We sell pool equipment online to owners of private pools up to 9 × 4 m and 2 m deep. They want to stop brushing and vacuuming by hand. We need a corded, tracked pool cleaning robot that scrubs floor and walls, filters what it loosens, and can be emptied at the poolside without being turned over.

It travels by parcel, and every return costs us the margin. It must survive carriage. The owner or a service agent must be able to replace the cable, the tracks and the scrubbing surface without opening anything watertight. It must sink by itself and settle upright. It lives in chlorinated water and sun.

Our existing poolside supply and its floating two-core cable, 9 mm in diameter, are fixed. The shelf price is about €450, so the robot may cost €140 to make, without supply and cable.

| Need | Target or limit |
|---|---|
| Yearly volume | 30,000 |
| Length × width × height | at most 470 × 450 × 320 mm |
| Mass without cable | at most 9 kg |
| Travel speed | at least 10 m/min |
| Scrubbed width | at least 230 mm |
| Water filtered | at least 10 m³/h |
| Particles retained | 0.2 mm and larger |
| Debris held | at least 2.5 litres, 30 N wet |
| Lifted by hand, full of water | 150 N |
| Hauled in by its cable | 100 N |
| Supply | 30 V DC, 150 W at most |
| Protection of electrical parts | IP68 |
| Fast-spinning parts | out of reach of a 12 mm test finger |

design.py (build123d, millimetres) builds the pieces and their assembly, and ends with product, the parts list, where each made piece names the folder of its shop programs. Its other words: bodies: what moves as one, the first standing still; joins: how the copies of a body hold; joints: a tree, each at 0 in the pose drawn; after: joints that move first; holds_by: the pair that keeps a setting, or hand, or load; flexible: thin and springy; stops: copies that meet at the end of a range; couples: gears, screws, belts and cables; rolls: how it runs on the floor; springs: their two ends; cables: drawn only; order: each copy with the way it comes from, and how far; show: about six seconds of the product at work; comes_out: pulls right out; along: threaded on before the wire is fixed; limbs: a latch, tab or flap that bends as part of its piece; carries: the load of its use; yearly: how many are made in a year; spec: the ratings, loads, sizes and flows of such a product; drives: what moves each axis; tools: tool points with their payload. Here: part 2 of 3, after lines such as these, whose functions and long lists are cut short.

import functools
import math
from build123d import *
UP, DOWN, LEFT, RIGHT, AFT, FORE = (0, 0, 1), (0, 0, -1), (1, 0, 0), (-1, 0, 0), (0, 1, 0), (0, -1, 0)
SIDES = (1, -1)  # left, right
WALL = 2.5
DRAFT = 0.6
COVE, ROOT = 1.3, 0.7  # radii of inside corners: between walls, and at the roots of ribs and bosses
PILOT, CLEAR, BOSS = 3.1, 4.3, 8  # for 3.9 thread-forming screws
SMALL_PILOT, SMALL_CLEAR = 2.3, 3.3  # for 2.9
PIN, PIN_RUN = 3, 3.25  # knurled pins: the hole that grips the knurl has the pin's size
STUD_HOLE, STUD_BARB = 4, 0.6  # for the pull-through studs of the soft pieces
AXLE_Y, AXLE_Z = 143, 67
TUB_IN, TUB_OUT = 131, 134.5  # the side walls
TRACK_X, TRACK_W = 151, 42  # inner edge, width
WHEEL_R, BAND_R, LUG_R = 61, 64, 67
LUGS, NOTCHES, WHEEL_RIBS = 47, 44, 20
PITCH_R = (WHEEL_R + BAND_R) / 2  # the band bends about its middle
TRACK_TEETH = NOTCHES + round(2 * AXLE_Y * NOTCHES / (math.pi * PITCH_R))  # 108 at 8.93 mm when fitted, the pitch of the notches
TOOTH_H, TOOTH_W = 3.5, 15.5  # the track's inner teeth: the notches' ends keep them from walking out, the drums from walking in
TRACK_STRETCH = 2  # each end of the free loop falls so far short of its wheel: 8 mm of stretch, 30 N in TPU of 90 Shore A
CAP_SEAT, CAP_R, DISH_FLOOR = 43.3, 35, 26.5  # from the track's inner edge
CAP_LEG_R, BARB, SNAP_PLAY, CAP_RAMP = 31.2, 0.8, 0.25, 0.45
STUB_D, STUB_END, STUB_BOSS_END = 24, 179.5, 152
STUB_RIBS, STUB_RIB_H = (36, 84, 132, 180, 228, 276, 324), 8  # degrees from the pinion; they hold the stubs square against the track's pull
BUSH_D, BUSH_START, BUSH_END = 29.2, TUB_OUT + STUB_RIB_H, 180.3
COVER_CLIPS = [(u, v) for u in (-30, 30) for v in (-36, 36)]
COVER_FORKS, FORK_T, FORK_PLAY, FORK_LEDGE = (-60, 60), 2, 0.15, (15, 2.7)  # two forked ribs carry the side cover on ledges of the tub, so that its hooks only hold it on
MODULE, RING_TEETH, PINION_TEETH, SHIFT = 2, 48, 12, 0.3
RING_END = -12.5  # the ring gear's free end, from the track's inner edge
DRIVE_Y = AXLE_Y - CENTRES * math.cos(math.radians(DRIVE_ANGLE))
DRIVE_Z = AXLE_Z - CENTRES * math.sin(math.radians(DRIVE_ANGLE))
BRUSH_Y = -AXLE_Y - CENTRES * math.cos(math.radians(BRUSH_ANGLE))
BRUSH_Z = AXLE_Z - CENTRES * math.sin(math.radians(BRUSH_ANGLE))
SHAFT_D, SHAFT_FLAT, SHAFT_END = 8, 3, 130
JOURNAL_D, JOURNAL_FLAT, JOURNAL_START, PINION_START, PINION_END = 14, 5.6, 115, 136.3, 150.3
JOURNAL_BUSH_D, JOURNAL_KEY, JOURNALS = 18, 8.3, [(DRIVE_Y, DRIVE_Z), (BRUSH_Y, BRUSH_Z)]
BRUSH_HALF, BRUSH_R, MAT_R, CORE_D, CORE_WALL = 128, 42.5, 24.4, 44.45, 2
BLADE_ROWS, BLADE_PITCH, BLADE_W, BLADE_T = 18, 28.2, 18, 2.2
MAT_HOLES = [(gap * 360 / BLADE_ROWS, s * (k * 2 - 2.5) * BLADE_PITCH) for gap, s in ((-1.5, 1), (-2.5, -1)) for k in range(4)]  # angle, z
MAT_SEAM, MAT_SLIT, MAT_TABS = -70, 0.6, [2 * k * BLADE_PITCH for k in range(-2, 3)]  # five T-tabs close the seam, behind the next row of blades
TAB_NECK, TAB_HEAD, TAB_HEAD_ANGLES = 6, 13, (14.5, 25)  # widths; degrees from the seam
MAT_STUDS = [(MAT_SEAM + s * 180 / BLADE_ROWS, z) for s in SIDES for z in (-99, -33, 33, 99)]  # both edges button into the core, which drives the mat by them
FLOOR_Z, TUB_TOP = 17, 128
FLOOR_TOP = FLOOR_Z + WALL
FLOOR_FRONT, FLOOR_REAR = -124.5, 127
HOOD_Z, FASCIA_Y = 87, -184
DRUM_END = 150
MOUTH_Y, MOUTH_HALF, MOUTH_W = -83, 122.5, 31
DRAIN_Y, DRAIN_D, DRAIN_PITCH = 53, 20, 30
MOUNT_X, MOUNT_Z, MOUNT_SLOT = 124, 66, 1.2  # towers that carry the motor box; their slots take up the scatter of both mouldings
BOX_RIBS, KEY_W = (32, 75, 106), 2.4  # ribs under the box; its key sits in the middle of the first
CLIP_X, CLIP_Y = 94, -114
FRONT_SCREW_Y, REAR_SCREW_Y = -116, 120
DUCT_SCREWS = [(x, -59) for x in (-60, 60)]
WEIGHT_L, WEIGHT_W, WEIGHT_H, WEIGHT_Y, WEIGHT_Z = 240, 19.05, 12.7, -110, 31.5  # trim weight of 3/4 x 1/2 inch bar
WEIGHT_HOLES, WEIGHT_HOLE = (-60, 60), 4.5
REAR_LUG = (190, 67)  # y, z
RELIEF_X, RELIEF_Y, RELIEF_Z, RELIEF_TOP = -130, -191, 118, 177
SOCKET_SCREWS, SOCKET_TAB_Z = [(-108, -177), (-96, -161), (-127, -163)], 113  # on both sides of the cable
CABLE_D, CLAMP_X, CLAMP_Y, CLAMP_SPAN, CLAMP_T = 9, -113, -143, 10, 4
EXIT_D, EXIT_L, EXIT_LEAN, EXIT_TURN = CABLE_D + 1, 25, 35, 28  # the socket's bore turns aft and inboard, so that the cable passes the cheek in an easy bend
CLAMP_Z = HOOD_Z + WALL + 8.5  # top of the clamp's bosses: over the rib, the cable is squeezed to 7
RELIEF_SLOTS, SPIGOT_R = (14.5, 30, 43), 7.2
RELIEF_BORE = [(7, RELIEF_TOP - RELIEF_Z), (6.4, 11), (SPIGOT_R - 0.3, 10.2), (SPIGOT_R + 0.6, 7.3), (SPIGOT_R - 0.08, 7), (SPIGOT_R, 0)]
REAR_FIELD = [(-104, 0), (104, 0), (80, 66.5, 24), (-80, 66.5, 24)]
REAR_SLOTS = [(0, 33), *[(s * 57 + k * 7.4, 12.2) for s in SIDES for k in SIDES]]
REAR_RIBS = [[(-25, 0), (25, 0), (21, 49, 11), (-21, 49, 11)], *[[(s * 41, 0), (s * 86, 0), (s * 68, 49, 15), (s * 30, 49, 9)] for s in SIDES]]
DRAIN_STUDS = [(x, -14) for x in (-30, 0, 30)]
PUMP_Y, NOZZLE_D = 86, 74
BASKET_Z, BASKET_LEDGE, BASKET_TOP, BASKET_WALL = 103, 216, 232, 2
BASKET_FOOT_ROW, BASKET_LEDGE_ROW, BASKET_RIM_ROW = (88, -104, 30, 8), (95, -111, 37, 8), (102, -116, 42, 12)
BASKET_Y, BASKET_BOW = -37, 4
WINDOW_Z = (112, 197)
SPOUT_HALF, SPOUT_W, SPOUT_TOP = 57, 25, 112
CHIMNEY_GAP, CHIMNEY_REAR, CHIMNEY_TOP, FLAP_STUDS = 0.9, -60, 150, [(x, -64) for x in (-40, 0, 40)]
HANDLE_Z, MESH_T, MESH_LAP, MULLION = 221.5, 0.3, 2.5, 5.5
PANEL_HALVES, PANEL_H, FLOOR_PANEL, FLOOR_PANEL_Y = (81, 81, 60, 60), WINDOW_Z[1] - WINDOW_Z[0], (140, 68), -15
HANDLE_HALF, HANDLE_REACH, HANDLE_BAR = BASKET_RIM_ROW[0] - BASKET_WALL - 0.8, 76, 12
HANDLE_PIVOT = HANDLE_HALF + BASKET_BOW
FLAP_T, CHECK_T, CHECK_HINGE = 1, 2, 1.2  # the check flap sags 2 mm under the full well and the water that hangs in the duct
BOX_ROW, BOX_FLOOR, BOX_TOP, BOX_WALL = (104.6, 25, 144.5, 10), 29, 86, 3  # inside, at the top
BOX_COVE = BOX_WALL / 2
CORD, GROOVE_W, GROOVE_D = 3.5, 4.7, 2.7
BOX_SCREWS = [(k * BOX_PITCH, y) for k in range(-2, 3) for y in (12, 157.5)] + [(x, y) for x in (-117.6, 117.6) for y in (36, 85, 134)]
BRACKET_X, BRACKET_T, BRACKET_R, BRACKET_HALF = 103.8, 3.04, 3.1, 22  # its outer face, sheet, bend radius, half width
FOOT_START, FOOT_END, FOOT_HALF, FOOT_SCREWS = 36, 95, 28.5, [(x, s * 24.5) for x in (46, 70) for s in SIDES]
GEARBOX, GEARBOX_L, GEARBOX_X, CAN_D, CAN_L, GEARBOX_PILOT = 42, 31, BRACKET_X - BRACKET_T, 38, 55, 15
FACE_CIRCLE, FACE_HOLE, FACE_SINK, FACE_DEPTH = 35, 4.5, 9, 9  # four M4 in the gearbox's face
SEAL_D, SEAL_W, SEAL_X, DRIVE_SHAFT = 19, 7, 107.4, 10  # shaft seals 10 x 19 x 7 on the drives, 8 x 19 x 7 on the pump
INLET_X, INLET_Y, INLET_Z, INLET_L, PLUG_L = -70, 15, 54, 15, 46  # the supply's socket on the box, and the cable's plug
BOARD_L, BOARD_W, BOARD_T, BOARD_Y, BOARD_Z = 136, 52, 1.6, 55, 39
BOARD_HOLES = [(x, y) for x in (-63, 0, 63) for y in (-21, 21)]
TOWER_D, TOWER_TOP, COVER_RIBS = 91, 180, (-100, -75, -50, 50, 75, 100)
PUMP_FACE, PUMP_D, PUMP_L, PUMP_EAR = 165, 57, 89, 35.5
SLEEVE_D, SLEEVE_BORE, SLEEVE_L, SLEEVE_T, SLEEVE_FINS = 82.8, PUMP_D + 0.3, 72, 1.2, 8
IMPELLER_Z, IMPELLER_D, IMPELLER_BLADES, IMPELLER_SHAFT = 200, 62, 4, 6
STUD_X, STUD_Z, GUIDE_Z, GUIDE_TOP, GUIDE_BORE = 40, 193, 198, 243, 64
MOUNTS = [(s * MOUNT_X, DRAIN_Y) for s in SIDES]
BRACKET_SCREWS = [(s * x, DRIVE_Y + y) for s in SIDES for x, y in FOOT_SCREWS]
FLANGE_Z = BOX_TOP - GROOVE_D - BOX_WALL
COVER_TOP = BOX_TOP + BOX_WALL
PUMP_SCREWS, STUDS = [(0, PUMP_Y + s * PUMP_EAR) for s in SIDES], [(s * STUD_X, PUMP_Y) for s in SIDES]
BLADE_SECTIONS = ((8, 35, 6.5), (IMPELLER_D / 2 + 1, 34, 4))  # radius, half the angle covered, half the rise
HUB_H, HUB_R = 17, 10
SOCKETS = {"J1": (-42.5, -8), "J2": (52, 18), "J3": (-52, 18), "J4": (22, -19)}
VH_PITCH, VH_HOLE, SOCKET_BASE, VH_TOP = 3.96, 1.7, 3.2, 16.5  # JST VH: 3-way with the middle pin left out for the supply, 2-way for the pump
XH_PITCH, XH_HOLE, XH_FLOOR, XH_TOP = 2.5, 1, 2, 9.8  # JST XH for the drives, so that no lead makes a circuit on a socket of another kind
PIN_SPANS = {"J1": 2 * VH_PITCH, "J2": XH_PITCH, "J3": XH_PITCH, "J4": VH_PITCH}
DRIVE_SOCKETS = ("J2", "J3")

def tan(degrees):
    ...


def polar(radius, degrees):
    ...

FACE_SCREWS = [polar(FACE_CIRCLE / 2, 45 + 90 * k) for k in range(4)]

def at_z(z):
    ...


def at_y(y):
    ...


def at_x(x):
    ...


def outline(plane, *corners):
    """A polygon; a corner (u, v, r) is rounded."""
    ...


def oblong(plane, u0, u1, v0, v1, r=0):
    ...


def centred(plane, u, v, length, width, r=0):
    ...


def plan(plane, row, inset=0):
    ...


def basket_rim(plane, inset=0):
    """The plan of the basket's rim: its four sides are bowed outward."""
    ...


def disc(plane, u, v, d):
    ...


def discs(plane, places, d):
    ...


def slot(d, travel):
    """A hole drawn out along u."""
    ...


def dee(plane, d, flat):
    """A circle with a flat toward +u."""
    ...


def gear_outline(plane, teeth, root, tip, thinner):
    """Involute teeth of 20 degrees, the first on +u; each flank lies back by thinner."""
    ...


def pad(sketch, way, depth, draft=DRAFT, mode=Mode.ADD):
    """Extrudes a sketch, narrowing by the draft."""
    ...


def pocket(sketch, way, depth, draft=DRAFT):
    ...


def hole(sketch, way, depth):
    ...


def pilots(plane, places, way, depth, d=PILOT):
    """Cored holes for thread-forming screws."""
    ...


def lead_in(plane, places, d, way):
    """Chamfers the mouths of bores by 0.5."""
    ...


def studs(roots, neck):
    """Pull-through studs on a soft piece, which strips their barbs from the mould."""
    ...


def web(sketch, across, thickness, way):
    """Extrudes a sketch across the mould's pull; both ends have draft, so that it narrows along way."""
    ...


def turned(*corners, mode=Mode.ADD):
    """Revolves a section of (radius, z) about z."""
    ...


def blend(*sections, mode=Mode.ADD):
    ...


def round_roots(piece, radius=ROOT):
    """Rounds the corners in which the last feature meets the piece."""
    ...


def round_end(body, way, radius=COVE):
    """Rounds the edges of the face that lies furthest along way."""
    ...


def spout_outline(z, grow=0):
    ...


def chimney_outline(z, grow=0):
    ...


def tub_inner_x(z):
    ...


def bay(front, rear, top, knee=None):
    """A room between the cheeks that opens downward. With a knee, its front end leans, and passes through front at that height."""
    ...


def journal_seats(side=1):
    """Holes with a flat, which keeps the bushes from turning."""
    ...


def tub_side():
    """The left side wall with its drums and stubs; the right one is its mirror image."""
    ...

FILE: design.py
def make_chassis_tub():
    floor, inside, hood = at_z(FLOOR_Z), at_z(FLOOR_TOP), at_z(HOOD_Z + WALL)
    with BuildPart() as tub:
        add([tub_side(), tub_side().mirror(Plane.YZ)])
        bay(-220, FASCIA_Y + 0.2, AXLE_Z)
        bay(FASCIA_Y + 0.2, FLOOR_FRONT, HOOD_Z, HOOD_Z - 3)
        bay(FLOOR_FRONT, FLOOR_REAR, FLOOR_Z)
        bay(FLOOR_REAR, 220, AXLE_Z, FLOOR_TOP)
        pad(oblong(floor, -133, 133, FLOOR_FRONT, FLOOR_REAR), UP, WALL, 0)
        for s in SIDES:  # the wall is as thick at the brush's bush as at the drive's
            web(outline(at_y(BRUSH_Y - 11.5), *[(s * x, z) for x, z in ((TUB_IN + 0.47, BRUSH_Z - 12), (133, BRUSH_Z - 12), (133, HOOD_Z + 1), (TUB_IN - 0.1, HOOD_Z + 1))]), AFT, 23, DOWN)
            hole(journal_seats(s), (s, 0, 0), TUB_OUT - TUB_IN + 1)
        for s in SIDES:  # seats of the rear cover's lugs
            pad(disc(at_x(s * (TUB_IN - 0.18)), *REAR_LUG, BOSS) - disc(at_x(s * (TUB_IN - 0.18)), *REAR_LUG, CLEAR), (s, 0, 0), 1.5, 0)
        wall, lean = FLOOR_FRONT + WALL, 0.8
        pad(outline(at_x(-133), (FLOOR_FRONT, FLOOR_Z), (wall, FLOOR_Z), (wall - lean, HOOD_Z + WALL, 3), (FASCIA_Y + WALL, HOOD_Z + WALL), (FASCIA_Y + 2.3, 104), (FASCIA_Y + 0.3, 104),
                    (FASCIA_Y, HOOD_Z - 3), (FASCIA_Y + WALL, HOOD_Z - 3), (FASCIA_Y + WALL + 0.1, HOOD_Z), (FLOOR_FRONT - lean, HOOD_Z, 1)), LEFT, 266, 0)  # front wall, hood and fascia
        hole(outline(at_y(FASCIA_Y - 1), (-tub_inner_x(HOOD_Z + WALL), HOOD_Z + WALL), (-104, HOOD_Z + WALL), (-103, 105), (-tub_inner_x(105), 105)), AFT, 4)  # way for the cable
        pad(discs(inside, MOUNTS, 15.6), UP, MOUNT_Z - FLOOR_TOP)
        pad([oblong(at_z(FLOOR_TOP), s * MOUNT_X, s * 133, DRAIN_Y - 6, DRAIN_Y + 6) for s in SIDES], UP, MOUNT_Z - FLOOR_TOP)
        pocket(discs(floor, MOUNTS, 11), UP, MOUNT_Z - FLOOR_Z - 3)
        for x, y in MOUNTS:  # forks that locate the motor box fore and aft by its bosses
            for s in SIDES:
                web(outline(at_x(x - 3), *[(y + s * u, MOUNT_Z + v) for u, v in ((4.3, 0), (6.6, 0), (6.5, 4), (5.5, 4), (4.4, 2))]), LEFT, 6, UP)
        sole = BOX_FLOOR - BOX_WALL
        pad([oblong(inside, -95, 95, y - 1, y + 1) for y in BOX_RIBS], UP, sole - FLOOR_TOP)
        notch = [(KEY_W / 2 + 0.1, FLOOR_TOP + 1.5), (KEY_W / 2 + 0.15, sole - 1.5), (KEY_W / 2 + 1.5, sole)]  # centres the box by its key
        hole(outline(at_y(BOX_RIBS[0] - 2), *notch, *[(-u, v) for u, v in notch[::-1]]), AFT, 4)
        pad([oblong(inside, -132, 132, y - 1, y + 1) for y in (-45, 2)], UP, 8)
        pad(discs(inside, DUCT_SCREWS, BOSS), UP, 10)
        pilots(at_z(FLOOR_TOP + 10), DUCT_SCREWS, DOWN, 11.2)
        seats = [(x, WEIGHT_Y) for x in WEIGHT_HOLES]
        pad([*discs(inside, seats, BOSS + 0.6), *[centred(inside, *seat, *rib) for seat in seats for rib in ((2, 16), (24, 2))]], UP, WEIGHT_Z - FLOOR_TOP)
        pilots(at_z(WEIGHT_Z), seats, DOWN, 11.2)
        for y in (FRONT_SCREW_Y, REAR_SCREW_Y):  # sunk seats of the two base screws
            pad(centred(inside, 0, y, 14, 13.6, 2), UP, 3.45)
            pocket(centred(floor, 0, y, 10, 10, 1), UP, 3.5)
        holes = [*[(k * DRAIN_PITCH, DRAIN_Y, DRAIN_D) for k in range(-3, 4)], *[(s * x, -18.5, 8) for s in SIDES for x in (14, 51, 85.5, 124)], *[(x, -34, 5) for x in (-80, 0, 80)]]
        hole([*[disc(floor, *h) for h in holes], centred(floor, 0, MOUTH_Y, 2 * MOUTH_HALF + 0.6, MOUTH_W + 0.6, 5.3), *[centred(floor, s * CLIP_X, *notch, 1) for s in SIDES for notch in ((CLIP_Y, 29, 15), (FLOOR_REAR, 36, 7))]], UP, WALL)
        hole([*discs(floor, [(0, FRONT_SCREW_Y), (0, REAR_SCREW_Y)], SMALL_CLEAR), *[floor * Pos(x, y) * slot(CLEAR, MOUNT_SLOT) for x, y in MOUNTS]], UP, MOUNT_Z - FLOOR_Z)
        hole([*discs(floor, [(-99, -18.5), (99, -18.5)], 9), *[centred(floor, s * 39, -104, 9, 2) for s in SIDES],
              *[centred(floor, s * (14 + 15.5 * n) + k * 1.5, -100.5, 1.4, 1.4) for s in SIDES for n in range(5) for k in SIDES]], UP, 0.6)
        clamp = [(CLAMP_X + s * CLAMP_SPAN, CLAMP_Y) for s in SIDES]
        pad(discs(hood, clamp, BOSS), UP, CLAMP_Z - HOOD_Z - WALL)
        pad(centred(hood, CLAMP_X, CLAMP_Y, 13, 2), UP, 1.5, 0)  # rib that bites the cable
        (x0, y0), (x1, y1), (x2, y2) = SOCKET_SCREWS
        pad(discs(hood, SOCKET_SCREWS, BOSS + 0.6), UP, SOCKET_TAB_Z - HOOD_Z - WALL)
        for rib in (outline(hood, (x0 - 1, y0 + 0.8), (x0 + 1, y0 - 0.8), (x1 + 1, y1 - 0.8), (x1 - 1, y1 + 0.8)), oblong(hood, x0, x0 + 22, y0 - 1.3, y0 + 1.3), oblong(hood, -133.5, x2, y2 - 3, y2 + 3)):
            pad(rib, UP, SOCKET_TAB_Z - HOOD_Z - WALL - 0.5)  # ribs and the cheek take the cable's pull
        web(outline(at_x(x1 - 1.3), (FASCIA_Y + 1.5, HOOD_Z + 1.5), (FLOOR_FRONT + 1, HOOD_Z + 1.5), (FLOOR_FRONT + 0.8, HOOD_Z + 6), (y1 + 3, SOCKET_TAB_Z - 0.5), (y0, SOCKET_TAB_Z - 0.5), (FASCIA_Y + 1.7, 103)), LEFT, 2.6, UP)
        pilots(at_z(CLAMP_Z), clamp, DOWN, 9.8)
        pilots(at_z(SOCKET_TAB_Z), SOCKET_SCREWS, DOWN, SOCKET_TAB_Z - HOOD_Z - WALL)
    return tub.part


@functools.cache
def rear_body(inset, half=TUB_IN - 0.2):
    """The rear cover's barrel, or what lies so far inside it."""
    with BuildPart() as body:
        low, back = FLOOR_Z + inset, 203 - 1.07 * inset
        pad(outline(at_x(-half), (FLOOR_REAR + 0.4, low), (176 - 0.55 * inset, low + 0.9, 24 - inset), (back, 62, 54 - inset), (187.5 - 1.06 * inset, 106), (FLOOR_REAR + 0.4, 106)), LEFT, 2 * half, 0)
    return body.part


def rear_zone(corners, grow, draft):
    """A field of the rear cover, as seen from behind."""
    face = outline(at_y(FLOOR_REAR - 5), *corners)
    return pad(Face(face.outer_wire().offset_2d(grow)) if grow else face, AFT, 85, draft, Mode.PRIVATE)


def brow(part, barrel, zone):
    """The edges in which a field's wall meets the barrel."""
    return [e for e in part.edges() if e.center().Y > FLOOR_REAR + 1 and all(body.shell().distance_to(e @ 0.5) < 0.01 for body in (barrel, zone))]


@functools.cache
def rear_skin(inset=0):
    """The barrel with its sunk field and three ribs."""
    with BuildPart() as skin:
        add(rear_body(inset))
        field = rear_zone(REAR_FIELD, inset, -DRAFT)
        add(field - rear_body(inset + 4), mode=Mode.SUBTRACT)
        if not inset:
            fillet(brow(skin.part, rear_body(0), field), 3)
        for corners in REAR_RIBS:
            with BuildPart() as rib:
                add(zone := rear_zone(corners, -inset, DRAFT))
                add(rear_body(inset + 0.6), mode=Mode.INTERSECT)
                if not inset:
                    fillet(brow(rib.part, rear_body(0.6), zone), 3)
                add(rear_body(inset + 5), mode=Mode.SUBTRACT)
    return skin.part


def rear_slots():
    return [centred(at_y(166), x, 25, width, 4.5, 2) for x, width in REAR_SLOTS]


def make_rear_cover():
    half, (y, z) = TUB_IN - 0.2, REAR_LUG
    with BuildPart() as cover:
        add(rear_skin())
        add(rear_skin(WALL), mode=Mode.SUBTRACT)
        with BuildPart(mode=Mode.SUBTRACT):  # groove round the field
            add(rear_zone(REAR_FIELD, 7, 0) - rear_zone(REAR_FIELD, 6, 0))
            add(rear_body(0.4), mode=Mode.SUBTRACT)
            hole(oblong(at_y(FLOOR_REAR - 1), -half, half, 0, 20), AFT, 90)
        with BuildPart(mode=Mode.SUBTRACT):  # groove along the middle rib's underside
            pad(oblong(at_y(FLOOR_REAR + 6), -2, 2, 0, 20), AFT, 32, -2)
            add(rear_body(1), mode=Mode.SUBTRACT)
        pocket(rear_slots(), AFT, 40, -DRAFT)
        for s in SIDES:
            pad(oblong(at_y(y + 5.5), s * (half - 14), s * half, z - 3.9, z + 3.9), FORE, 9.3)  # lug
            pilots(at_x(s * half), [REAR_LUG], (-s, 0, 0), 14)
        web(outline(at_x(-5.5), (REAR_SCREW_Y - 5, 23.06), (FLOOR_REAR + 0.5, 22.94), (FLOOR_REAR + 0.5, 19), (FLOOR_REAR + 3.2, 19), (FLOOR_REAR + 3, 25.5), (REAR_SCREW_Y - 5, 25.5)), LEFT, 11, FORE)  # tongue for the base screw
        pad(disc(at_z(25), 0, REAR_SCREW_Y, BOSS - 1), UP, 5.5)
        pilots(at_z(30.5), [(0, REAR_SCREW_Y)], DOWN, 8, SMALL_PILOT)
    return cover.part


def bullet(inset=0):
    """Half the section of the cable socket's nose."""
    r, tip = 12 - inset, (0, 0, -27 + 1.4 * inset)
    return Face(Wire([Edge.make_three_point_arc(tip, (0.72 * r, 0, -16.5), (r - 0.15, 0, -4)), *Wire.make_polygon([(r - 0.15, 0, -4), (r, 0, -inset), (0, 0, -inset), tip], close=False).edges()]))


def socket_room():
    """The socket's hollow, open to the rear under the tab."""
    half = bullet(2.4).split(at_z(SOCKET_TAB_Z - RELIEF_Z - 0.3), Keep.BOTTOM)
    with BuildPart() as room:
        revolve(half.mirror(Plane.YZ), Axis.Z, 180)
        pad(half + half.mirror(Plane.YZ), AFT, 24, -DRAFT)
    return room.part


def cable_exit():
    """The mouth of the socket's slanted bore; z runs along it, up to the upright one."""
    return Plane(Pos(Z=-1) * Rot(Z=-EXIT_TURN) * Rot(X=EXIT_LEAN)).offset(-EXIT_L)


def make_cable_socket(drilled=True):
    """Origin at the seat of the strain relief."""
    screws, half = [(x - RELIEF_X, y - RELIEF_Y) for x, y in SOCKET_SCREWS], bullet()
    (x0, y0), (x1, y1), (x2, y2) = screws
    with BuildPart() as socket:
        revolve(half.mirror(Plane.YZ), Axis.Z, 180)
        pad(half + half.mirror(Plane.YZ), AFT, 8, 0)
        pad(outline(at_z(0), (0, 7), (8.4, 3), (11, 3), (14, 6.2), (x0 + 5, 8, 3), (x1 + 6, y1 - 4, 4), (x1 + 6, y1 + 6, 5), (x2 - 4.3, y2 + 6.5, 3), (x2 - 4.3, 12)), DOWN, RELIEF_Z - SOCKET_TAB_Z, 0)  # tab
        add(socket_room(), mode=Mode.SUBTRACT)
        turned((0, -1), (SPIGOT_R, -1), (SPIGOT_R - 0.08, 7), (SPIGOT_R + 0.6, 7.3), (SPIGOT_R - 0.3, 10), (0, 10))  # barbed spigot
        hole(discs(at_z(0), screws, CLEAR), DOWN, RELIEF_Z - SOCKET_TAB_Z)
        pocket(disc(at_z(10), 0, 0, CABLE_D + 1.8), DOWN, 16)
        if drilled:
            hole(disc(cable_exit(), 0, 0, EXIT_D), cable_exit().z_dir, EXIT_L)
        hole(disc(at_x(-tub_inner_x(HOOD_Z) - RELIEF_X + 0.3), -AXLE_Y - RELIEF_Y, AXLE_Z - RELIEF_Z, 2 * WHEEL_R + 0.6), RIGHT, 15)  # clears the drum
    return socket.part


def make_strain_relief():
    """Origin at its foot."""
    height = RELIEF_TOP - RELIEF_Z
    with BuildPart() as relief:
        turned((12, 0, 0.6), (9.8, height, 1.5), *RELIEF_BORE)
        for s in SIDES:
            hole([outline(at_x(-13), (s * 2, z - 1.6, 1.4), (s * 13, z - 3.4), (s * 13, z + 3.4), (s * 2, z + 1.6, 1.4)) for z in RELIEF_SLOTS], LEFT, 26)
    return relief.part


def make_cable_clamp():
    """Origin on its bosses."""
    with BuildPart() as clamp:
        pad(centred(at_z(0), 0, 0, 2 * CLAMP_SPAN + 10, 10, 4), UP, CLAMP_T)
        hole(discs(at_z(0), [(-CLAMP_SPAN, 0), (CLAMP_SPAN, 0)], CLEAR), UP, CLAMP_T)
    return clamp.part

def make_inlet_duct():
    def throat(z, half, width, r):
        return centred(at_z(z), 0, MOUTH_Y, 2 * half, width, r)

    with BuildPart() as duct:
        pad(throat(FLOOR_Z, MOUTH_HALF, MOUTH_W, 5), UP, 5.5, 0)  # frame of the mouth
        pad(oblong(at_z(FLOOR_TOP), -MOUTH_HALF - 2, MOUTH_HALF + 2, MOUTH_Y - 18, MOUTH_Y + 18, 3), UP, 2, 0)
        blend(throat(FLOOR_Z + 5, 102, 27, 12), throat(42, SPOUT_HALF + 2.5, SPOUT_W + 1.4, 7), spout_outline(SPOUT_TOP - 2.5), spout_outline(SPOUT_TOP, -1.1))
        pocket(throat(FLOOR_Z, MOUTH_HALF - 2.5, MOUTH_W - 4, 4), UP, 3, 5)
        blend(throat(FLOOR_Z + 2.9, 99.5, 23, 10), throat(40.5, SPOUT_HALF + 0.3, SPOUT_W - 2.6, 5), spout_outline(SPOUT_TOP, -2), mode=Mode.SUBTRACT)
        for s in SIDES:  # ribbed lugs that locate it in the base
            pad(oblong(at_z(FLOOR_TOP), s * CLIP_X - 12, s * CLIP_X + 12, CLIP_Y - 6, MOUTH_Y - 17), UP, 2, 0)
            pad([centred(at_z(FLOOR_TOP), s * CLIP_X + x, CLIP_Y, 2.4, 11) for x in (-8, 0, 8)], DOWN, WALL, 0)
        web(outline(at_x(-6), (MOUTH_Y - 17, FLOOR_TOP), (-106, FLOOR_TOP), (-108.5, 23), (FRONT_SCREW_Y - 5, 23), (FRONT_SCREW_Y - 5, 25), (-107.5, 25), (-105, FLOOR_TOP + 2), (MOUTH_Y - 17, FLOOR_TOP + 2)), LEFT, 12, UP)
        pad(disc(at_z(24), 0, FRONT_SCREW_Y, BOSS - 1), UP, 6.5)
        pilots(at_z(23), [(0, FRONT_SCREW_Y)], UP, 8, SMALL_PILOT)
        for x, y in DUCT_SCREWS:
            web(outline(at_x(x - 5.5), (y - 8, FLOOR_TOP), (y - 5, FLOOR_TOP), (y - 4.6, FLOOR_TOP + 10), (y + 5, FLOOR_TOP + 10), (y + 5, FLOOR_TOP + 12.5), (y - 7.4, FLOOR_TOP + 12.5)), LEFT, 11, UP)
        hole(discs(at_z(FLOOR_TOP + 10), DUCT_SCREWS, CLEAR), UP, WALL)
    return duct.part


# Wheels, tracks and brush. z is the axis, outward from the track's inner edge

def make_wheel():
    rim, pitch, hub = WHEEL_R, MODULE * RING_TEETH / 2, BUSH_START + 2.3 - TRACK_X
    with BuildPart() as ring_gear:  # its teeth run on to the cone
        turned((45, RING_END), (52, RING_END), (52, 31.8), (45, 36))
        blend(gear_outline(at_z(RING_END), RING_TEETH, pitch - 0.9, pitch + 2.9, -0.22), gear_outline(at_z(37.5), RING_TEETH, pitch - 1.4, pitch + 2.4, 0.28), mode=Mode.SUBTRACT)
    with BuildPart() as wheel:
        turned((51.3, RING_END), (53.1, RING_END), (53.4, 16), (55.3, 16), (55.5, 0), (rim - 0.16, 0), (rim, 16), (rim - 0.26, TRACK_W), (58.7, TRACK_W), (58.4, 18.5), (52.8, 18.5), (52.6, 33),
               (CAP_R + 0.4, CAP_SEAT), (33, CAP_SEAT), (32.8, DISH_FLOOR + WALL), (BUSH_D / 2 - 0.22, DISH_FLOOR + WALL), (BUSH_D / 2 + 0.15, hub), (17.05, hub), (17.45, DISH_FLOOR),
               (35.2, DISH_FLOOR), (35.4, 40.4), (51.3, 30.9))
        add(ring_gear.part)
        notch = outline(at_z(0), (rim - TOOTH_H - 0.3, -1.9), (rim + 1, -3.2), (rim + 1, 3.2), (rim - TOOTH_H - 0.3, 1.9))
        pocket([Rot(Z=k * 360 / NOTCHES) * notch for k in range(NOTCHES)], UP, 16)
        with BuildPart(mode=Mode.PRIVATE) as rib:
            pad(oblong(at_z(18), 39.5, 59.6, -1.05, 1.05), UP, TRACK_W - 18.6)
            turned((0, 17), (52, 17), (52, 32), (36, 41.6), (0, 41.6), mode=Mode.SUBTRACT)
        with PolarLocations(0, WHEEL_RIBS):
            add(rib.part)
        hole([oblong(at_z(DISH_FLOOR), s * 27.5, s * (CAP_LEG_R + 0.1), -4.5, 4.5) for s in SIDES], UP, WALL)  # windows for the cap's hooks
    return wheel.part


def make_hub_cap():
    """Origin on its seat."""
    catch = DISH_FLOOR - CAP_SEAT - SNAP_PLAY
    with BuildPart() as cap:
        with BuildSketch(Plane.XZ):
            with BuildLine():
                TangentArc((0, 3.2), (10, 5.6), tangent=(1, 0))
                FilletPolyline((10, 5.6), (26, 5.6), (CAP_R, 0.9), radius=8)
                Polyline((CAP_R, 0.9), (CAP_R, 0), (32.8, 0), (32.75, -3), (30.9, -3), (30.85, 0.7), (25.5, 3.5), (10.3, 3.5))
                TangentArc((0, 1.1), (10.3, 3.5), tangent=(1, 0))
                Line((0, 1.1), (0, 3.2))
            make_face()
        revolve(axis=Axis.Z)
        for s in SIDES:
            web(outline(at_y(-4), *[(s * r, z) for r, z in ((CAP_LEG_R - 2, 2), (CAP_LEG_R, 1.5), (CAP_LEG_R, catch), (CAP_LEG_R + 0.5, catch), (CAP_LEG_R + BARB, catch - CAP_RAMP), (CAP_LEG_R - 0.4, catch - 3.5), (CAP_LEG_R - 1.6, catch - 3.5))]), AFT, 8, DOWN)  # hook
    return cap.part


def make_wheel_bush():
    """Origin on the stub's ribs."""
    length, bore = BUSH_END - BUSH_START, STUB_D / 2 - STUB_RIB_H * tan(DRAFT) + 0.15
    narrower = length * tan(DRAFT)
    with BuildPart() as bush:
        turned((bore, 0), (18, 0), (18, 2), (BUSH_D / 2, 2), (BUSH_D / 2 - narrower + 0.02, length - 0.5), (BUSH_D / 2 - narrower - 0.5, length), (bore - narrower, length))
    return bush.part


def make_wheel_retainer():
    """Origin on the stub's boss."""
    length = BUSH_END - STUB_BOSS_END
    with BuildPart() as retainer:
        turned((CLEAR / 2, 0), (8, 0), (8.5, 0.5), (8.95, length), (17.5, length), (17.5, length + WALL), (6.9, length + WALL), (6.4, WALL), (CLEAR / 2, WALL))
    return retainer.part


def round_track(share):
    """Place on the middle line of the free loop, x pointing outward; share counts round from the end on -x."""
    end = AXLE_Y - TRACK_STRETCH
    arc, straight = math.pi * PITCH_R, 2 * end
    s = (share * 2 * (arc + straight) + arc / 2) % (2 * (arc + straight))
    half, s = divmod(s, arc + straight)
    place = Pos(-end, 0) * Rot(Z=90 + math.degrees(s / PITCH_R)) * Pos(PITCH_R, 0) if s < arc else Pos(s - arc - end, -PITCH_R) * Rot(Z=270)
    return Rot(Z=180 * half) * place


def make_track():
    inner, outer, span = WHEEL_R - PITCH_R, BAND_R - PITCH_R, 2 * (AXLE_Y - TRACK_STRETCH)
    with BuildPart(mode=Mode.PRIVATE) as lug:
        blend(oblong(at_x(outer - 0.5), -3.8, 3.8, 0.3, TRACK_W - 0.3), oblong(at_x(LUG_R - PITCH_R), -1.4, 1.4, 3, TRACK_W - 3))
    with BuildPart(mode=Mode.PRIVATE) as tooth:
        pad(outline(at_z(0), (inner + 0.5, -2.2), (inner + 0.5, 2.2), (inner - TOOTH_H, 1.2), (inner - TOOTH_H, -1.2)), UP, TOOTH_W, 0)
    with BuildPart() as track:
        with BuildSketch():
            SlotCenterToCenter(span, 2 * BAND_R)
            SlotCenterToCenter(span, 2 * WHEEL_R, mode=Mode.SUBTRACT)
        extrude(amount=TRACK_W)
        add([*[round_track(k / LUGS) * lug.part for k in range(LUGS)], *[round_track(k / TRACK_TEETH) * tooth.part for k in range(TRACK_TEETH)]])
    return track.part


@functools.cache
def side_cover_body(inset=0):
    with BuildPart() as body:
        half, edge = 58.5 - inset, 41.5 - inset
        with BuildSketch(at_x(0)):
            with BuildLine():
                ThreePointArc((-half + 0.4, edge), (0, edge + 2.5), (half - 0.4, edge))
                Polyline((half - 0.4, edge), (half, 18), (-half, 18), (-half + 0.4, edge))
            make_face()
        extrude(amount=110, both=True)
        pad(centred(at_z(18), 0, 0, 214 - 2 * inset, 130), UP, 30, 1, Mode.INTERSECT)
        for s in SIDES:
            add(Pos(s * AXLE_Y, 0) * turned((0, 17), (62.8 + inset, 17), (63.1 + inset, 38 - 0.6 * inset), (71 + inset, 45.5 - 0.6 * inset), (0, 45.5), mode=Mode.PRIVATE), mode=Mode.SUBTRACT)
    return body.part


def make_side_cover():
    """x runs along the track, y is up."""
    seat = TUB_OUT - TRACK_X
    with BuildPart() as cover:
        add(side_cover_body())
        with BuildPart(mode=Mode.SUBTRACT) as room:
            add(side_cover_body(2.2))
            fillet(room.edges().filter_by_position(Axis.Z, 20, 45), COVE)
        for u, v in COVER_CLIPS:
            s, catch = math.copysign(1, v), tub_inner_x(AXLE_Z + v - 2) - TRACK_X - SNAP_PLAY
            blend(centred(at_z(41.8), u, v + s * 1.35, 19, 3.3), centred(at_z(seat), u, v + s * 1.35, 17.5, 2.2))
            web(outline(at_x(u - 6), *[(v + s * w, z) for w, z in ((0.3, seat), (1.6, seat), (1.6, catch), (1.7 + BARB, catch), (1.3, catch - 3), (0.4, catch - 3))]), LEFT, 12, DOWN)  # hook
        edge, jaw = DRUM_END - TRACK_X, FORK_LEDGE[1] / 2 - (DRUM_END - TUB_OUT) * tan(DRAFT) + FORK_PLAY
        fork = [(57, 40.8), (57, 19), (24, 16), (6, edge - 6), (jaw + 1.2, edge - 6), (jaw + 0.05, edge - 3.5), (jaw, edge + 0.5)]
        for u in COVER_FORKS:
            web(outline(at_x(u - FORK_T / 2), (0, 42.6), *fork, *[(-v, z) for v, z in fork[::-1]]), LEFT, FORK_T, DOWN)  # forked rib
            round_roots(cover)
    return cover.part


def blade_spans(row):
    """Where the blades of a row begin and end; every other row is staggered."""
    if row % 2:
        inner = [k * BLADE_PITCH for k in range(-3, 4)]
        end = 4 * BLADE_PITCH - BLADE_W / 2
    else:
        inner = [(k + 0.5) * BLADE_PITCH for k in range(-4, 4)]
        end = 4.5 * BLADE_PITCH - BLADE_W / 2
    return [(-BRUSH_HALF, -end), *[(z - BLADE_W / 2, z + BLADE_W / 2) for z in inner], (end, BRUSH_HALF)]


def on_mat(angle, z):
    """Place on the mat's underside, x pointing outward."""
    return Rot(Z=angle) * Pos(CORE_D / 2, 0, z)


def mat_patch(start, end, z, width):
    """The mat's skin between two angles."""
    skin = MAT_R - CORE_D / 2
    return Solid.revolve(on_mat(start, z) * centred(Plane.XZ, skin / 2, 0, skin, width), end - start, Axis.Z)


def make_brush_mat():
    skin, (near, far), slit = MAT_R - CORE_D / 2, TAB_HEAD_ANGLES, math.degrees(MAT_SLIT / MAT_R)
    with BuildPart() as mat:
        add(mat_patch(MAT_SEAM, MAT_SEAM + 360 - slit, 0, 2 * BRUSH_HALF))
        for z in MAT_TABS:
            add(mat_patch(MAT_SEAM - near - 1, MAT_SEAM, z, TAB_NECK + 2 * MAT_SLIT), mode=Mode.SUBTRACT)
            add(mat_patch(MAT_SEAM - far - slit, MAT_SEAM - near + slit, z, TAB_HEAD + 2 * MAT_SLIT), mode=Mode.SUBTRACT)
            add([mat_patch(MAT_SEAM - near - 1, MAT_SEAM + 1, z, TAB_NECK), mat_patch(MAT_SEAM - far, MAT_SEAM - near, z, TAB_HEAD)])
        blade = outline(at_z(0), (skin - 0.5, -BLADE_T / 2 - 0.1), (BRUSH_R - CORE_D / 2, -BLADE_T / 2 + 0.1), (BRUSH_R - CORE_D / 2, BLADE_T / 2 - 0.1), (skin - 0.5, BLADE_T / 2 + 0.1))
        add([Solid.extrude(on_mat(row * 360 / BLADE_ROWS, a) * blade, (0, 0, b - a)) for row in range(BLADE_ROWS) for a, b in blade_spans(row)])
        add([Solid.make_cylinder(1.75, skin + 2, Plane(on_mat(a, z) * Pos(-1, 0) * Rot(Y=90))) for a, z in MAT_HOLES], mode=Mode.SUBTRACT)
        studs([Plane(on_mat(a, z) * Rot(Y=-90)) for a, z in MAT_STUDS], CORE_WALL + 0.1)
    return mat.part


def make_brush_core():
    with BuildPart() as core:
        Cylinder(CORE_D / 2, 2 * (BRUSH_HALF - 2))
        Cylinder(CORE_D / 2 - CORE_WALL, 2 * BRUSH_HALF, mode=Mode.SUBTRACT)
        add([Solid.make_cylinder(STUD_HOLE / 2, CORE_WALL + 2, Plane(on_mat(a, z) * Pos(1, 0) * Rot(Y=-90))) for a, z in MAT_STUDS], mode=Mode.SUBTRACT)
    return core.part


def hub_outline(z, grow=0):
    """The flatted, tapered end of a pinion's hub."""
    grow += (z - JOURNAL_START) * tan(0.55) - 0.1
    return dee(at_z(z), JOURNAL_D + 2 * grow, JOURNAL_FLAT + grow)


def make_brush_end():
    """A plug for the core. Its ribbed socket takes the bending and the torque of the pinion's hub, the peg inside it the screw; z from the robot's middle."""
    r, hub, face, floor = CORE_D / 2, JOURNAL_D / 2 + WALL + 0.15, BRUSH_HALF, JOURNAL_START - 0.5
    with BuildPart() as end:
        turned((0, floor - WALL), (r - CORE_WALL - 0.17, floor - WALL, COVE + WALL), (r - CORE_WALL - 0.03, face - 2), (r - 0.2, face - 2), (r - 0.2, face), (0, face))
        with BuildPart(mode=Mode.PRIVATE) as cell:  # between the socket, the outer wall and two ribs
            turned((hub, floor), (r - 4.5, floor), (r - 4.35, face), (hub - 0.15, face))
            for s in SIDES:
                split(bisect_by=Plane(Rot(Z=30 * s) * Pos(0, -s, floor) * Rot(X=s * (90 - DRAFT))))
            fillet(cell.edges().filter_by_position(Axis.Z, floor, face - 1), COVE)
        with PolarLocations(0, 6):
            add(cell.part, mode=Mode.SUBTRACT)
        blend(hub_outline(floor, 0.02), hub_outline(face - 0.5, 0.02), hub_outline(face, 0.5), mode=Mode.SUBTRACT)
        pad(dee(at_z(floor), SHAFT_D + 0.1, SHAFT_FLAT + 0.05), UP, SHAFT_END - floor, 0.52)
        pilots(at_z(SHAFT_END), [(0, 0)], DOWN, 19, SMALL_PILOT)
        hole(discs(at_z(floor), [polar(13.7, a) for a in (0, 120, 240)], 5), DOWN, WALL)  # it floods through these
    return end.part


def journal_bores():
    """The hub's flat, its bore and the screw's seat."""
    flat = [(JOURNAL_FLAT - 0.1 + (z - JOURNAL_START) * tan(0.55), z) for z in (JOURNAL_START - 1, BRUSH_HALF + 0.3)]
    hole(outline(at_y(-JOURNAL_D / 2), *flat, (JOURNAL_D, BRUSH_HALF + 0.3), (JOURNAL_D, JOURNAL_START - 1)), AFT, JOURNAL_D)
    pocket(dee(at_z(JOURNAL_START), SHAFT_D + 0.3, SHAFT_FLAT + 0.15), UP, SHAFT_END - JOURNAL_START, 0.52)
    turned((0, SHAFT_END), (CLEAR / 2, SHAFT_END), (CLEAR / 2, SHAFT_END + 3), (4.4, SHAFT_END + 3), (4.5, 139), (6.6, 139), (6.8, PINION_END), (0, PINION_END), mode=Mode.SUBTRACT)


def make_pinion():
    """z from the robot's middle."""
    with BuildPart() as pinion:
        turned((0, JOURNAL_START), (JOURNAL_D / 2 - 0.6, JOURNAL_START), (JOURNAL_D / 2 - 0.1, JOURNAL_START + 0.5), (JOURNAL_D / 2 + 0.1, PINION_START), (0, PINION_START))
        blend(gear_outline(at_z(PINION_START), PINION_TEETH, 10.1, 14.3, 0.1), gear_outline(at_z(PINION_END), PINION_TEETH, 9.96, 14.16, 0.25))
        journal_bores()
    return pinion.part


def make_brush_journal():
    """The pinion's hub with a plain collar, for the brush's idle end."""
    with BuildPart() as journal:
        turned((0, JOURNAL_START), (JOURNAL_D / 2 - 0.6, JOURNAL_START), (JOURNAL_D / 2 - 0.1, JOURNAL_START + 0.5), (JOURNAL_D / 2 + 0.1, PINION_START), (10, PINION_START), (10, 139), (0, 139))
        journal_bores()
    return journal.part


def make_journal_bush():
    """Origin on the tub's wall."""
    r, bore = JOURNAL_BUSH_D / 2, JOURNAL_D / 2 + 0.2
    with BuildPart() as bush:
        turned((bore, -6), (r - 0.4, -6), (r + 0.4, -3.65), (r + 0.4, -3.45), (r + 0.01, -3.45), (r + 0.045, 0), (11.5, 0), (11.5, 1.2), (bore + 0.07, 1.2))
        pocket(oblong(at_z(0), JOURNAL_KEY + 0.045, 10, -6, 6), DOWN, 6, -DRAFT)  # flat
    return bush.part


# Filter basket

def basket_walls():
    """The inner faces of the front, rear, left and right walls: origin at the windows' middle, v up the wall, normal inward."""
    z = sum(WINDOW_Z) / 2
    lean = (BASKET_LEDGE_ROW[0] - BASKET_FOOT_ROW[0]) / (BASKET_LEDGE - BASKET_Z)
    out = (z - BASKET_Z) * lean - BASKET_WALL
    half_x, half_y = BASKET_FOOT_ROW[0] + out, BASKET_FOOT_ROW[2] - BASKET_Y + out
    return [Plane((u * half_x, BASKET_Y + v * half_y, z), (v, -u, 0), (-u, -v, lean)) for u, v, _ in (FORE, AFT, LEFT, RIGHT)]


def mesh_places(walls):
    """The panels lie on the mould's core, and the frame is moulded over their edges: flush with its inner faces."""
    return [wall.location * way for wall in walls for way in (Pos(Z=-MESH_T), Rot(Y=180))]


def mesh_corners(half, side=1):
    inner, v = MULLION - MESH_LAP, PANEL_H / 2 + MESH_LAP
    return [(side * u, w) for u, w in ((inner, -v), (half - 5 + MESH_LAP, -v), (half + MESH_LAP, v), (inner, v))]


def basket_windows(wall, half):
    return [outline(wall.offset(0.5), (s * MULLION, -PANEL_H / 2, 2), (s * (half - 5), -PANEL_H / 2, 2), (s * half, PANEL_H / 2, 2), (s * MULLION, PANEL_H / 2, 2)) for s in SIDES]


def make_basket():
    floor, deck = BASKET_Z + BASKET_WALL, at_z(BASKET_TOP - WALL)
    with BuildPart() as basket:
        blend(plan(at_z(BASKET_Z), BASKET_FOOT_ROW), plan(at_z(BASKET_LEDGE), BASKET_LEDGE_ROW))
        blend(basket_rim(at_z(BASKET_LEDGE), 0.3), basket_rim(at_z(BASKET_TOP)))
        pad(oblong(deck, -92, 92, BASKET_RIM_ROW[2] - 12, 120, 9), UP, WALL, 0)  # shelf with two finger holes
        pad([centred(at_z(BASKET_TOP), s * 66, 97, 38, 28, 7) for s in SIDES], UP, 1.5, 5)  # their rims
        hole([disc(deck, 0, PUMP_Y, GUIDE_BORE + 14), oblong(deck, -GUIDE_BORE / 2 - 6.5, GUIDE_BORE / 2 + 6.5, PUMP_Y, 125), *[centred(deck, s * 66, 97, 34, 24, 5) for s in SIDES]], UP, WALL + 1.5)
        blend(basket_rim(at_z(BASKET_LEDGE + BASKET_WALL), BASKET_WALL + 0.3), basket_rim(at_z(BASKET_TOP), BASKET_WALL), mode=Mode.SUBTRACT)
        lean = (BASKET_LEDGE_ROW[0] - BASKET_FOOT_ROW[0]) / (BASKET_LEDGE - BASKET_Z)
        inset = BASKET_WALL * (1 - lean)
        blend(plan(at_z(floor), BASKET_FOOT_ROW, inset), plan(at_z(BASKET_LEDGE + BASKET_WALL), BASKET_LEDGE_ROW, inset), mode=Mode.SUBTRACT)
        pad(chimney_outline(floor, BASKET_WALL), UP, CHIMNEY_TOP - floor)  # inlet chimney
        pocket(chimney_outline(BASKET_Z), UP, CHIMNEY_TOP - BASKET_Z - BASKET_WALL)
        hole(centred(at_z(CHIMNEY_TOP), 0, MOUTH_Y + 0.5, 2 * SPOUT_HALF - 3, 22, 5), DOWN, BASKET_WALL)
        pocket(chimney_outline(BASKET_Z, 1), UP, 1.5, 35)  # lead-in for the spout
        hole(discs(at_z(CHIMNEY_TOP), FLAP_STUDS, STUD_HOLE), DOWN, BASKET_WALL)
        for wall, half, way in zip(basket_walls(), PANEL_HALVES, (FORE, AFT, LEFT, RIGHT)):
            hole(basket_windows(wall, half), way, 4)
            hole([outline(wall.offset(-MESH_T), *mesh_corners(half, s)) for s in SIDES], wall.z_dir, 1)  # the room that the mesh takes
        hole(centred(at_z(floor), 0, FLOOR_PANEL_Y, *FLOOR_PANEL), DOWN, MESH_T)
        hole([centred(at_z(BASKET_Z), s * 36, FLOOR_PANEL_Y, 62, FLOOR_PANEL[1] - 6, 3) for s in SIDES], UP, BASKET_WALL)
        hole(disc(at_x(-110), BASKET_Y, HANDLE_Z, PIN_RUN), LEFT, 220)
    return basket.part


def mesh_panel(*corners):
    # Woven 150 micron polyester, moulded into its window; drawn without its pores
    with BuildPart() as panel:
        pad(outline(at_z(0), *corners), UP, MESH_T, 0)
    return panel.part


def wall_mesh(half):
    """Origin in the middle of the wall; turned over, it fits the other window."""
    return mesh_panel(*mesh_corners(half))


def make_long_mesh():
    return wall_mesh(PANEL_HALVES[0])


def make_short_mesh():
    return wall_mesh(PANEL_HALVES[2])


def make_floor_mesh():
    u, v = FLOOR_PANEL[0] / 2, FLOOR_PANEL[1] / 2
    return mesh_panel((-u, -v), (u, -v), (u, v), (-u, v))


def make_basket_handle():
    """Origin between its pivots; it lies folded forward."""
    r = HANDLE_Z - BASKET_LEDGE - BASKET_WALL
    with BuildPart() as handle:
        for way in (UP, DOWN):
            pad(oblong(at_z(0), -HANDLE_HALF, HANDLE_HALF, -HANDLE_REACH, 20, 9), way, r, 1)
        for way in (UP, DOWN):
            pocket(oblong(at_z(0), 4.4 - HANDLE_HALF, HANDLE_HALF - 4.4, HANDLE_BAR - HANDLE_REACH, 30, 3), way, r, -1)
            pocket(centred(at_z(1.2 * way[2]), 0, HANDLE_BAR / 2 - HANDLE_REACH, 2 * HANDLE_HALF - 7, HANDLE_BAR - 4.8, 3.5), way, r, -1)  # the bar is an H in section
        pad(oblong(at_x(-105), -90, r - 0.05, -r, r, r - 0.1), LEFT, 210, 0, Mode.INTERSECT)
        for s in SIDES:
            pad(disc(at_x(s * HANDLE_PIVOT), 0, 0, 2 * r - 0.4), (-s, 0, 0), BASKET_BOW + 1, 0)
        hole(disc(at_x(-105), 0, 0, PIN), LEFT, 210)
    return handle.part


def make_check_flap():
    """Origin at the root of its middle stud."""
    with BuildPart() as flap:
        pad(oblong(at_z(0), -SPOUT_HALF - 2, SPOUT_HALF + 2, -33.5, 5.5, 6), UP, CHECK_T, 0)
        hole(outline(at_x(-SPOUT_HALF - 3), (-3.5, CHECK_HINGE), (-6, CHECK_HINGE), (-6.6, CHECK_T), (-2.9, CHECK_T)), LEFT, 2 * SPOUT_HALF + 6)  # it hinges here, over its seat
        studs([Plane((x, 0, 0), z_dir=DOWN) for x, _ in FLAP_STUDS], BASKET_WALL)
    return flap.part


def make_drain_flap():
    """Origin under its middle stud. Suction draws it shut; out of the water it sags and drains the well."""
    with BuildPart() as flap:
        pad(oblong(at_z(0), -43, 43, -38, 6, 6), UP, FLAP_T, 0)
        studs([Plane((x, 0, FLAP_T)) for x, _ in DRAIN_STUDS], WALL)
    return flap.part


# Motor block

def make_motor_box(inlet_hole=16):
    top, floor = at_z(BOX_TOP), at_z(BOX_FLOOR)
    with BuildPart() as box:
        pad(plan(top, BOX_ROW, -BOX_WALL), DOWN, BOX_TOP - BOX_FLOOR + BOX_WALL)
        round_end(box, DOWN, BOX_COVE + BOX_WALL)
        pad(plan(at_z(FLANGE_Z), BOX_ROW, -17.5), UP, BOX_WALL, 0)
        fillet(box.edges(Select.NEW).group_by(Axis.Z)[0], BOX_COVE)
        with BuildPart():  # outer lip of the O-ring's groove
            pad(plan(at_z(FLANGE_Z + BOX_WALL), BOX_ROW, -BOX_WALL - GROOVE_W - 2), UP, GROOVE_D, 0)
            hole(plan(at_z(FLANGE_Z + BOX_WALL), BOX_ROW, -BOX_WALL - GROOVE_W), UP, GROOVE_D)
        pad(discs(at_z(FLANGE_Z + BOX_WALL), BOX_SCREWS, BOSS), UP, GROOVE_D, 0)
        pad(discs(at_z(FLANGE_Z), BOX_SCREWS, BOSS), DOWN, 8)
        pilots(top, BOX_SCREWS, DOWN, 14)
        pad([centred(at_z(FLANGE_Z), x - math.copysign(2, x), y, 14, 11, 5) for x, y in MOUNTS], UP, BOX_WALL, 0)
        pad(discs(at_z(FLANGE_Z), MOUNTS, BOSS + 0.6), DOWN, FLANGE_Z - MOUNT_Z)
        pilots(at_z(MOUNT_Z), MOUNTS, UP, 15)
        pad(centred(at_z(BOX_FLOOR - BOX_WALL), 0, BOX_RIBS[0], KEY_W, 8), DOWN, 4)  # key
        for s in SIDES:
            pad(disc(at_x(s * (SEAL_X - 2)), DRIVE_Y, DRIVE_Z, SEAL_D + 6), (s, 0, 0), SEAL_W + 2)
            round_roots(box, BOX_COVE)
        pad(disc(at_y(BOX_ROW[1] - 1), INLET_X, INLET_Z, 23), FORE, BOX_ROW[1] - 1 - INLET_Y)
        round_roots(box, BOX_COVE)
        with BuildPart(mode=Mode.SUBTRACT) as room:
            pad(plan(top, BOX_ROW), DOWN, BOX_TOP - BOX_FLOOR)
            round_end(room, DOWN, BOX_COVE)
        for s in SIDES:
            hole(disc(at_x(s * SEAL_X), DRIVE_Y, DRIVE_Z, SEAL_D), (s, 0, 0), SEAL_W)
            lead_in(at_x(s * (SEAL_X + SEAL_W)), [(DRIVE_Y, DRIVE_Z)], SEAL_D, (-s, 0, 0))
            hole(disc(at_x(s * SEAL_X), DRIVE_Y, DRIVE_Z, GEARBOX_PILOT + 0.2), (-s, 0, 0), 5)  # centres the gearmotor on the seal
        hole(disc(at_y(INLET_Y), INLET_X, INLET_Z, inlet_hole), AFT, 12)  # M16 x 1.5 for the supply's socket
        pad(discs(at_z(BOX_FLOOR - BOX_WALL), BRACKET_SCREWS, 6.8), DOWN, 5.6)  # blind bosses outside, so that the brackets lie flat on the floor
        pilots(floor, BRACKET_SCREWS, DOWN, 7, SMALL_PILOT)
        posts = [(x, BOARD_Y + y) for x, y in BOARD_HOLES]
        pad(discs(floor, posts, 6.4), UP, BOARD_Z - BOX_FLOOR)
        pilots(at_z(BOARD_Z), posts, DOWN, BOARD_Z - BOX_FLOOR, SMALL_PILOT)
        pad(disc(floor, 0, REAR_SCREW_Y, 10 + 2 * BOX_WALL), UP, 5.5)  # dome over the rear cover's screw
        pocket(disc(at_z(BOX_FLOOR - BOX_WALL), 0, REAR_SCREW_Y, 10), UP, 5.5)
    return box.part


def make_box_cover():
    under, ceiling = at_z(BOX_TOP), TOWER_TOP - BOX_WALL
    with BuildPart() as cover:
        pad(plan(under, BOX_ROW, -17.5), UP, BOX_WALL, 0)
        with BuildPart():  # spigot
            pad(plan(under, BOX_ROW, 0.3), DOWN, 3, 4)
            hole(plan(under, BOX_ROW, 2.5), DOWN, 3)
        ribs = at_z(COVER_TOP - 0.5)
        with BuildPart():
            pad(oblong(ribs, -101, 101, 22, 148, 3), UP, 4.5)
            pocket([oblong(ribs, x0 + 1, x1 - 1, 24, 146, 1) for x0, x1 in zip(COVER_RIBS, COVER_RIBS[1:])], UP, 4.5, -DRAFT)
        round_roots(cover)
        pad(disc(under, 0, PUMP_Y, TOWER_D), UP, TOWER_TOP - BOX_TOP)
        round_roots(cover, BOX_COVE)
        with BuildPart(mode=Mode.SUBTRACT) as room:
            pad(disc(under, 0, PUMP_Y, TOWER_D - 2 * BOX_WALL), UP, ceiling - BOX_TOP)
            round_end(room, UP, BOX_COVE)
        pad(disc(at_z(TOWER_TOP - 0.5), 0, PUMP_Y, SEAL_D + 6), UP, SEAL_W + 0.5)
        round_roots(cover, BOX_COVE)
        hole(disc(at_z(TOWER_TOP), 0, PUMP_Y, SEAL_D), UP, SEAL_W)
        lead_in(at_z(TOWER_TOP + SEAL_W), [(0, PUMP_Y)], SEAL_D, DOWN)
        with BuildPart():  # takes the motor's pilot
            pad(disc(at_z(ceiling + 0.5), 0, PUMP_Y, 27), DOWN, ceiling + 0.5 - PUMP_FACE)
            pocket(disc(at_z(PUMP_FACE), 0, PUMP_Y, 22.2), UP, ceiling + 0.5 - PUMP_FACE)
        round_roots(cover, BOX_COVE)
        lead_in(at_z(PUMP_FACE), [(0, PUMP_Y)], 22.2, UP)
        hole(disc(at_z(ceiling), 0, PUMP_Y, SHAFT_D + 1), UP, BOX_WALL)
        pad(discs(at_z(ceiling), PUMP_SCREWS, BOSS + 0.3), DOWN, ceiling - PUMP_FACE)
        pilots(at_z(PUMP_FACE), PUMP_SCREWS, UP, ceiling - PUMP_FACE)
        pad(discs(at_z(TOWER_TOP), STUDS, BOSS + 0.3), UP, STUD_Z - TOWER_TOP)
        pilots(at_z(STUD_Z), STUDS, DOWN, STUD_Z - TOWER_TOP)
        hole(discs(under, BOX_SCREWS, CLEAR), UP, BOX_WALL)
    return cover.part

def make_tower_seal():
    """A soft ring round the pump's tower; the cone in the well's floor bends its lip. Origin on the box's cover."""
    r = TOWER_D / 2
    with BuildPart() as seal:
        turned((r + 1.6, 0), (r + 2.7, 0), (r + 2.7, 7), (r + 4.5, 10.4), (r + 3.7, 11.1), (r + 1.3, 8), (r - 0.3, 8), (r - 0.3, 1.9))
    return seal.part


def make_motor_bracket():
    """Screwed to the gearbox's face and, on heat-sink paste, to the box's wetted floor: 13 W warm the gearmotor by about 30 K. In the gearmotor's frame."""
    sole, outer = BOX_FLOOR - DRIVE_Z, BRACKET_R + BRACKET_T
    with BuildPart() as bracket:
        pad(outline(at_x(-FOOT_HALF), (BRACKET_HALF, BRACKET_X), (sole, BRACKET_X, outer), (sole, FOOT_START), (sole + BRACKET_T, FOOT_START), (sole + BRACKET_T, GEARBOX_X, BRACKET_R), (BRACKET_HALF, GEARBOX_X)), LEFT, 2 * FOOT_HALF, 0)
        hole([oblong(at_z(FOOT_END), s * BRACKET_HALF, s * (FOOT_HALF + 1), sole - 1, BRACKET_HALF + 1) for s in SIDES], UP, 10)
        hole([disc(at_z(GEARBOX_X), 0, 0, GEARBOX_PILOT + 0.2), *discs(at_z(GEARBOX_X), FACE_SCREWS, FACE_HOLE)], UP, BRACKET_T)
        add([Solid.make_cone(FACE_SINK / 2, FACE_HOLE / 2, (FACE_SINK - FACE_HOLE) / 2, Plane((u, v, BRACKET_X), z_dir=DOWN)) for u, v in FACE_SCREWS], mode=Mode.SUBTRACT)
        hole(discs(at_y(sole), [(u, z) for z, u in FOOT_SCREWS], SMALL_CLEAR), AFT, BRACKET_T)
    return bracket.part


def make_heat_sleeve():
    """An extrusion bonded on the pump motor's can. It centres the motor on its way in, and leads its 15 W to the tower's wetted wall for a rise of about 35 K. Origin at its foot."""
    with BuildPart() as sleeve:
        with BuildSketch():
            Circle(SLEEVE_D / 2)
            Circle(SLEEVE_D / 2 - SLEEVE_T, mode=Mode.SUBTRACT)
            with PolarLocations(SLEEVE_D / 2, SLEEVE_FINS):
                Rectangle(6, 4, mode=Mode.SUBTRACT)
            with PolarLocations((SLEEVE_D + SLEEVE_BORE) / 4, SLEEVE_FINS, 180 / SLEEVE_FINS):
                Rectangle((SLEEVE_D - SLEEVE_BORE) / 2 - SLEEVE_T, SLEEVE_T)
            Circle(SLEEVE_BORE / 2 + SLEEVE_T)
            Circle(SLEEVE_BORE / 2, mode=Mode.SUBTRACT)
        extrude(amount=SLEEVE_L)
    return sleeve.part


def blade_section(radius, spread, rise, below, above):
    """A blade cut square to its radius; it rises against the sense of turning."""
    half = radius * tan(spread)
    return outline(at_x(radius), (-half, HUB_H / 2 + rise - below), (half, HUB_H / 2 - rise - below), (half, HUB_H / 2 - rise + above), (-half, HUB_H / 2 + rise + above))


def make_impeller():
    """Origin at the shoulder of the motor's shaft."""
    with BuildPart(mode=Mode.PRIVATE) as blade:
        blend(*[blade_section(r, spread, rise, 25, 0) for r, spread, rise in BLADE_SECTIONS])
        turned((0, 0), (HUB_R + 0.05, 0), (HUB_R + 0.25, HUB_H), (0, HUB_H), mode=Mode.INTERSECT)  # the hub's draft turns round under a blade
        blend(*[blade_section(r, spread, rise, 1.1, 1.1) for r, spread, rise in BLADE_SECTIONS])
        turned((0, 0), (IMPELLER_D / 2, 0), (IMPELLER_D / 2, HUB_H), (0, HUB_H), mode=Mode.INTERSECT)
    with BuildPart() as impeller:
        turned((0, 0), (HUB_R, 0), (HUB_R - 0.2, HUB_H, 1), (0, HUB_H))
        with PolarLocations(0, IMPELLER_BLADES):
            add(blade.part)
        turned((5.6, 0), (8, 0), (7.8, 14), (5.8, 14), mode=Mode.SUBTRACT)
        pocket(dee(at_z(0), IMPELLER_SHAFT + 0.28, 2.64), UP, 14, 0.52)
        hole(disc(at_z(14), 0, 0, 3.3), UP, 3)
    return impeller.part


def make_flow_guide():
    """The tube round the impeller, with the grille; origin on its studs."""
    low, top, r = GUIDE_Z - STUD_Z, GUIDE_TOP - STUD_Z, GUIDE_BORE / 2
    with BuildPart() as guide:
        turned((r + 0.5, low), (r + 3.3, low), (r + 2.8, top), (r - 0.1, top))
        turned((0, top), (7, top), (6.9, top - 8), (4.9, top - 8), (4.8, top - WALL), (0, top - WALL))
        vane = pad(oblong(at_z(top - 0.3), 6, r + 1.2, -0.8, 0.8), DOWN, 7.7, mode=Mode.PRIVATE)
        bar = pad(oblong(at_z(low), r + 0.7, r + 3.1, -1.2, 1.2), DOWN, GUIDE_Z - TOWER_TOP - 2, mode=Mode.PRIVATE)  # guards the intake
        with PolarLocations(0, 16):
            add(vane)
        with PolarLocations(0, 32):  # gaps of 4 mm stop the test finger's tip
            add(bar)
        for s in SIDES:
            web(outline(at_y(-6), *[(s * x, z) for x, z in ((r + 0.9, 0), (STUD_X + 4.5, 0), (STUD_X + 4.5, WALL), (r + 3.6, WALL), (r + 3.5, low + 3), (r + 0.8, low + 3))]), AFT, 12, UP)  # foot
        hole(discs(at_z(0), [(-STUD_X, 0), (STUD_X, 0)], CLEAR), UP, WALL)
    return guide.part


def pin_pair(span, x=0, y=0):
    return [(x - span / 2, y), (x + span / 2, y)]


def make_control_board():
    with BuildPart() as board:
        pad(centred(at_z(0), 0, 0, BOARD_L, BOARD_W), UP, BOARD_T, 0)
        hole(discs(at_z(0), BOARD_HOLES, 3.2), UP, BOARD_T)
        for name, place in SOCKETS.items():
            hole(discs(at_z(0), pin_pair(PIN_SPANS[name], *place), XH_HOLE if name in DRIVE_SOCKETS else VH_HOLE), UP, BOARD_T)
    return board.part


# Bought parts

def make_gearmotor():
    """z from the robot's middle."""
    back = GEARBOX_X - GEARBOX_L
    with BuildPart() as motor:
        pad(centred(at_z(back), 0, 0, GEARBOX, GEARBOX, 5), UP, GEARBOX_L, 0)
        chamfer(motor.faces().sort_by(Axis.Z)[-1].edges(), 1)
        hole(discs(at_z(GEARBOX_X), FACE_SCREWS, 4), DOWN, FACE_DEPTH)
        turned((0, back - CAN_L), (6.5, back - CAN_L), (6.5, back - CAN_L + 3), (CAN_D / 2, back - CAN_L + 3, 1.5), (CAN_D / 2, back), (0, back))
        pad([centred(at_z(back - CAN_L + 3), s * 12, 8, 0.6, 4) for s in SIDES], DOWN, 4, 0)  # terminals
        turned((0, GEARBOX_X), (GEARBOX_PILOT / 2, GEARBOX_X), (GEARBOX_PILOT / 2, SEAL_X - 1.5), (GEARBOX_PILOT / 2 - 0.5, SEAL_X - 1), (0, SEAL_X - 1))
        hole(disc(at_z(SEAL_X - 1), 0, 0, DRIVE_SHAFT + 0.06), DOWN, SEAL_X - 1 - GEARBOX_X + 16)
    return motor.part
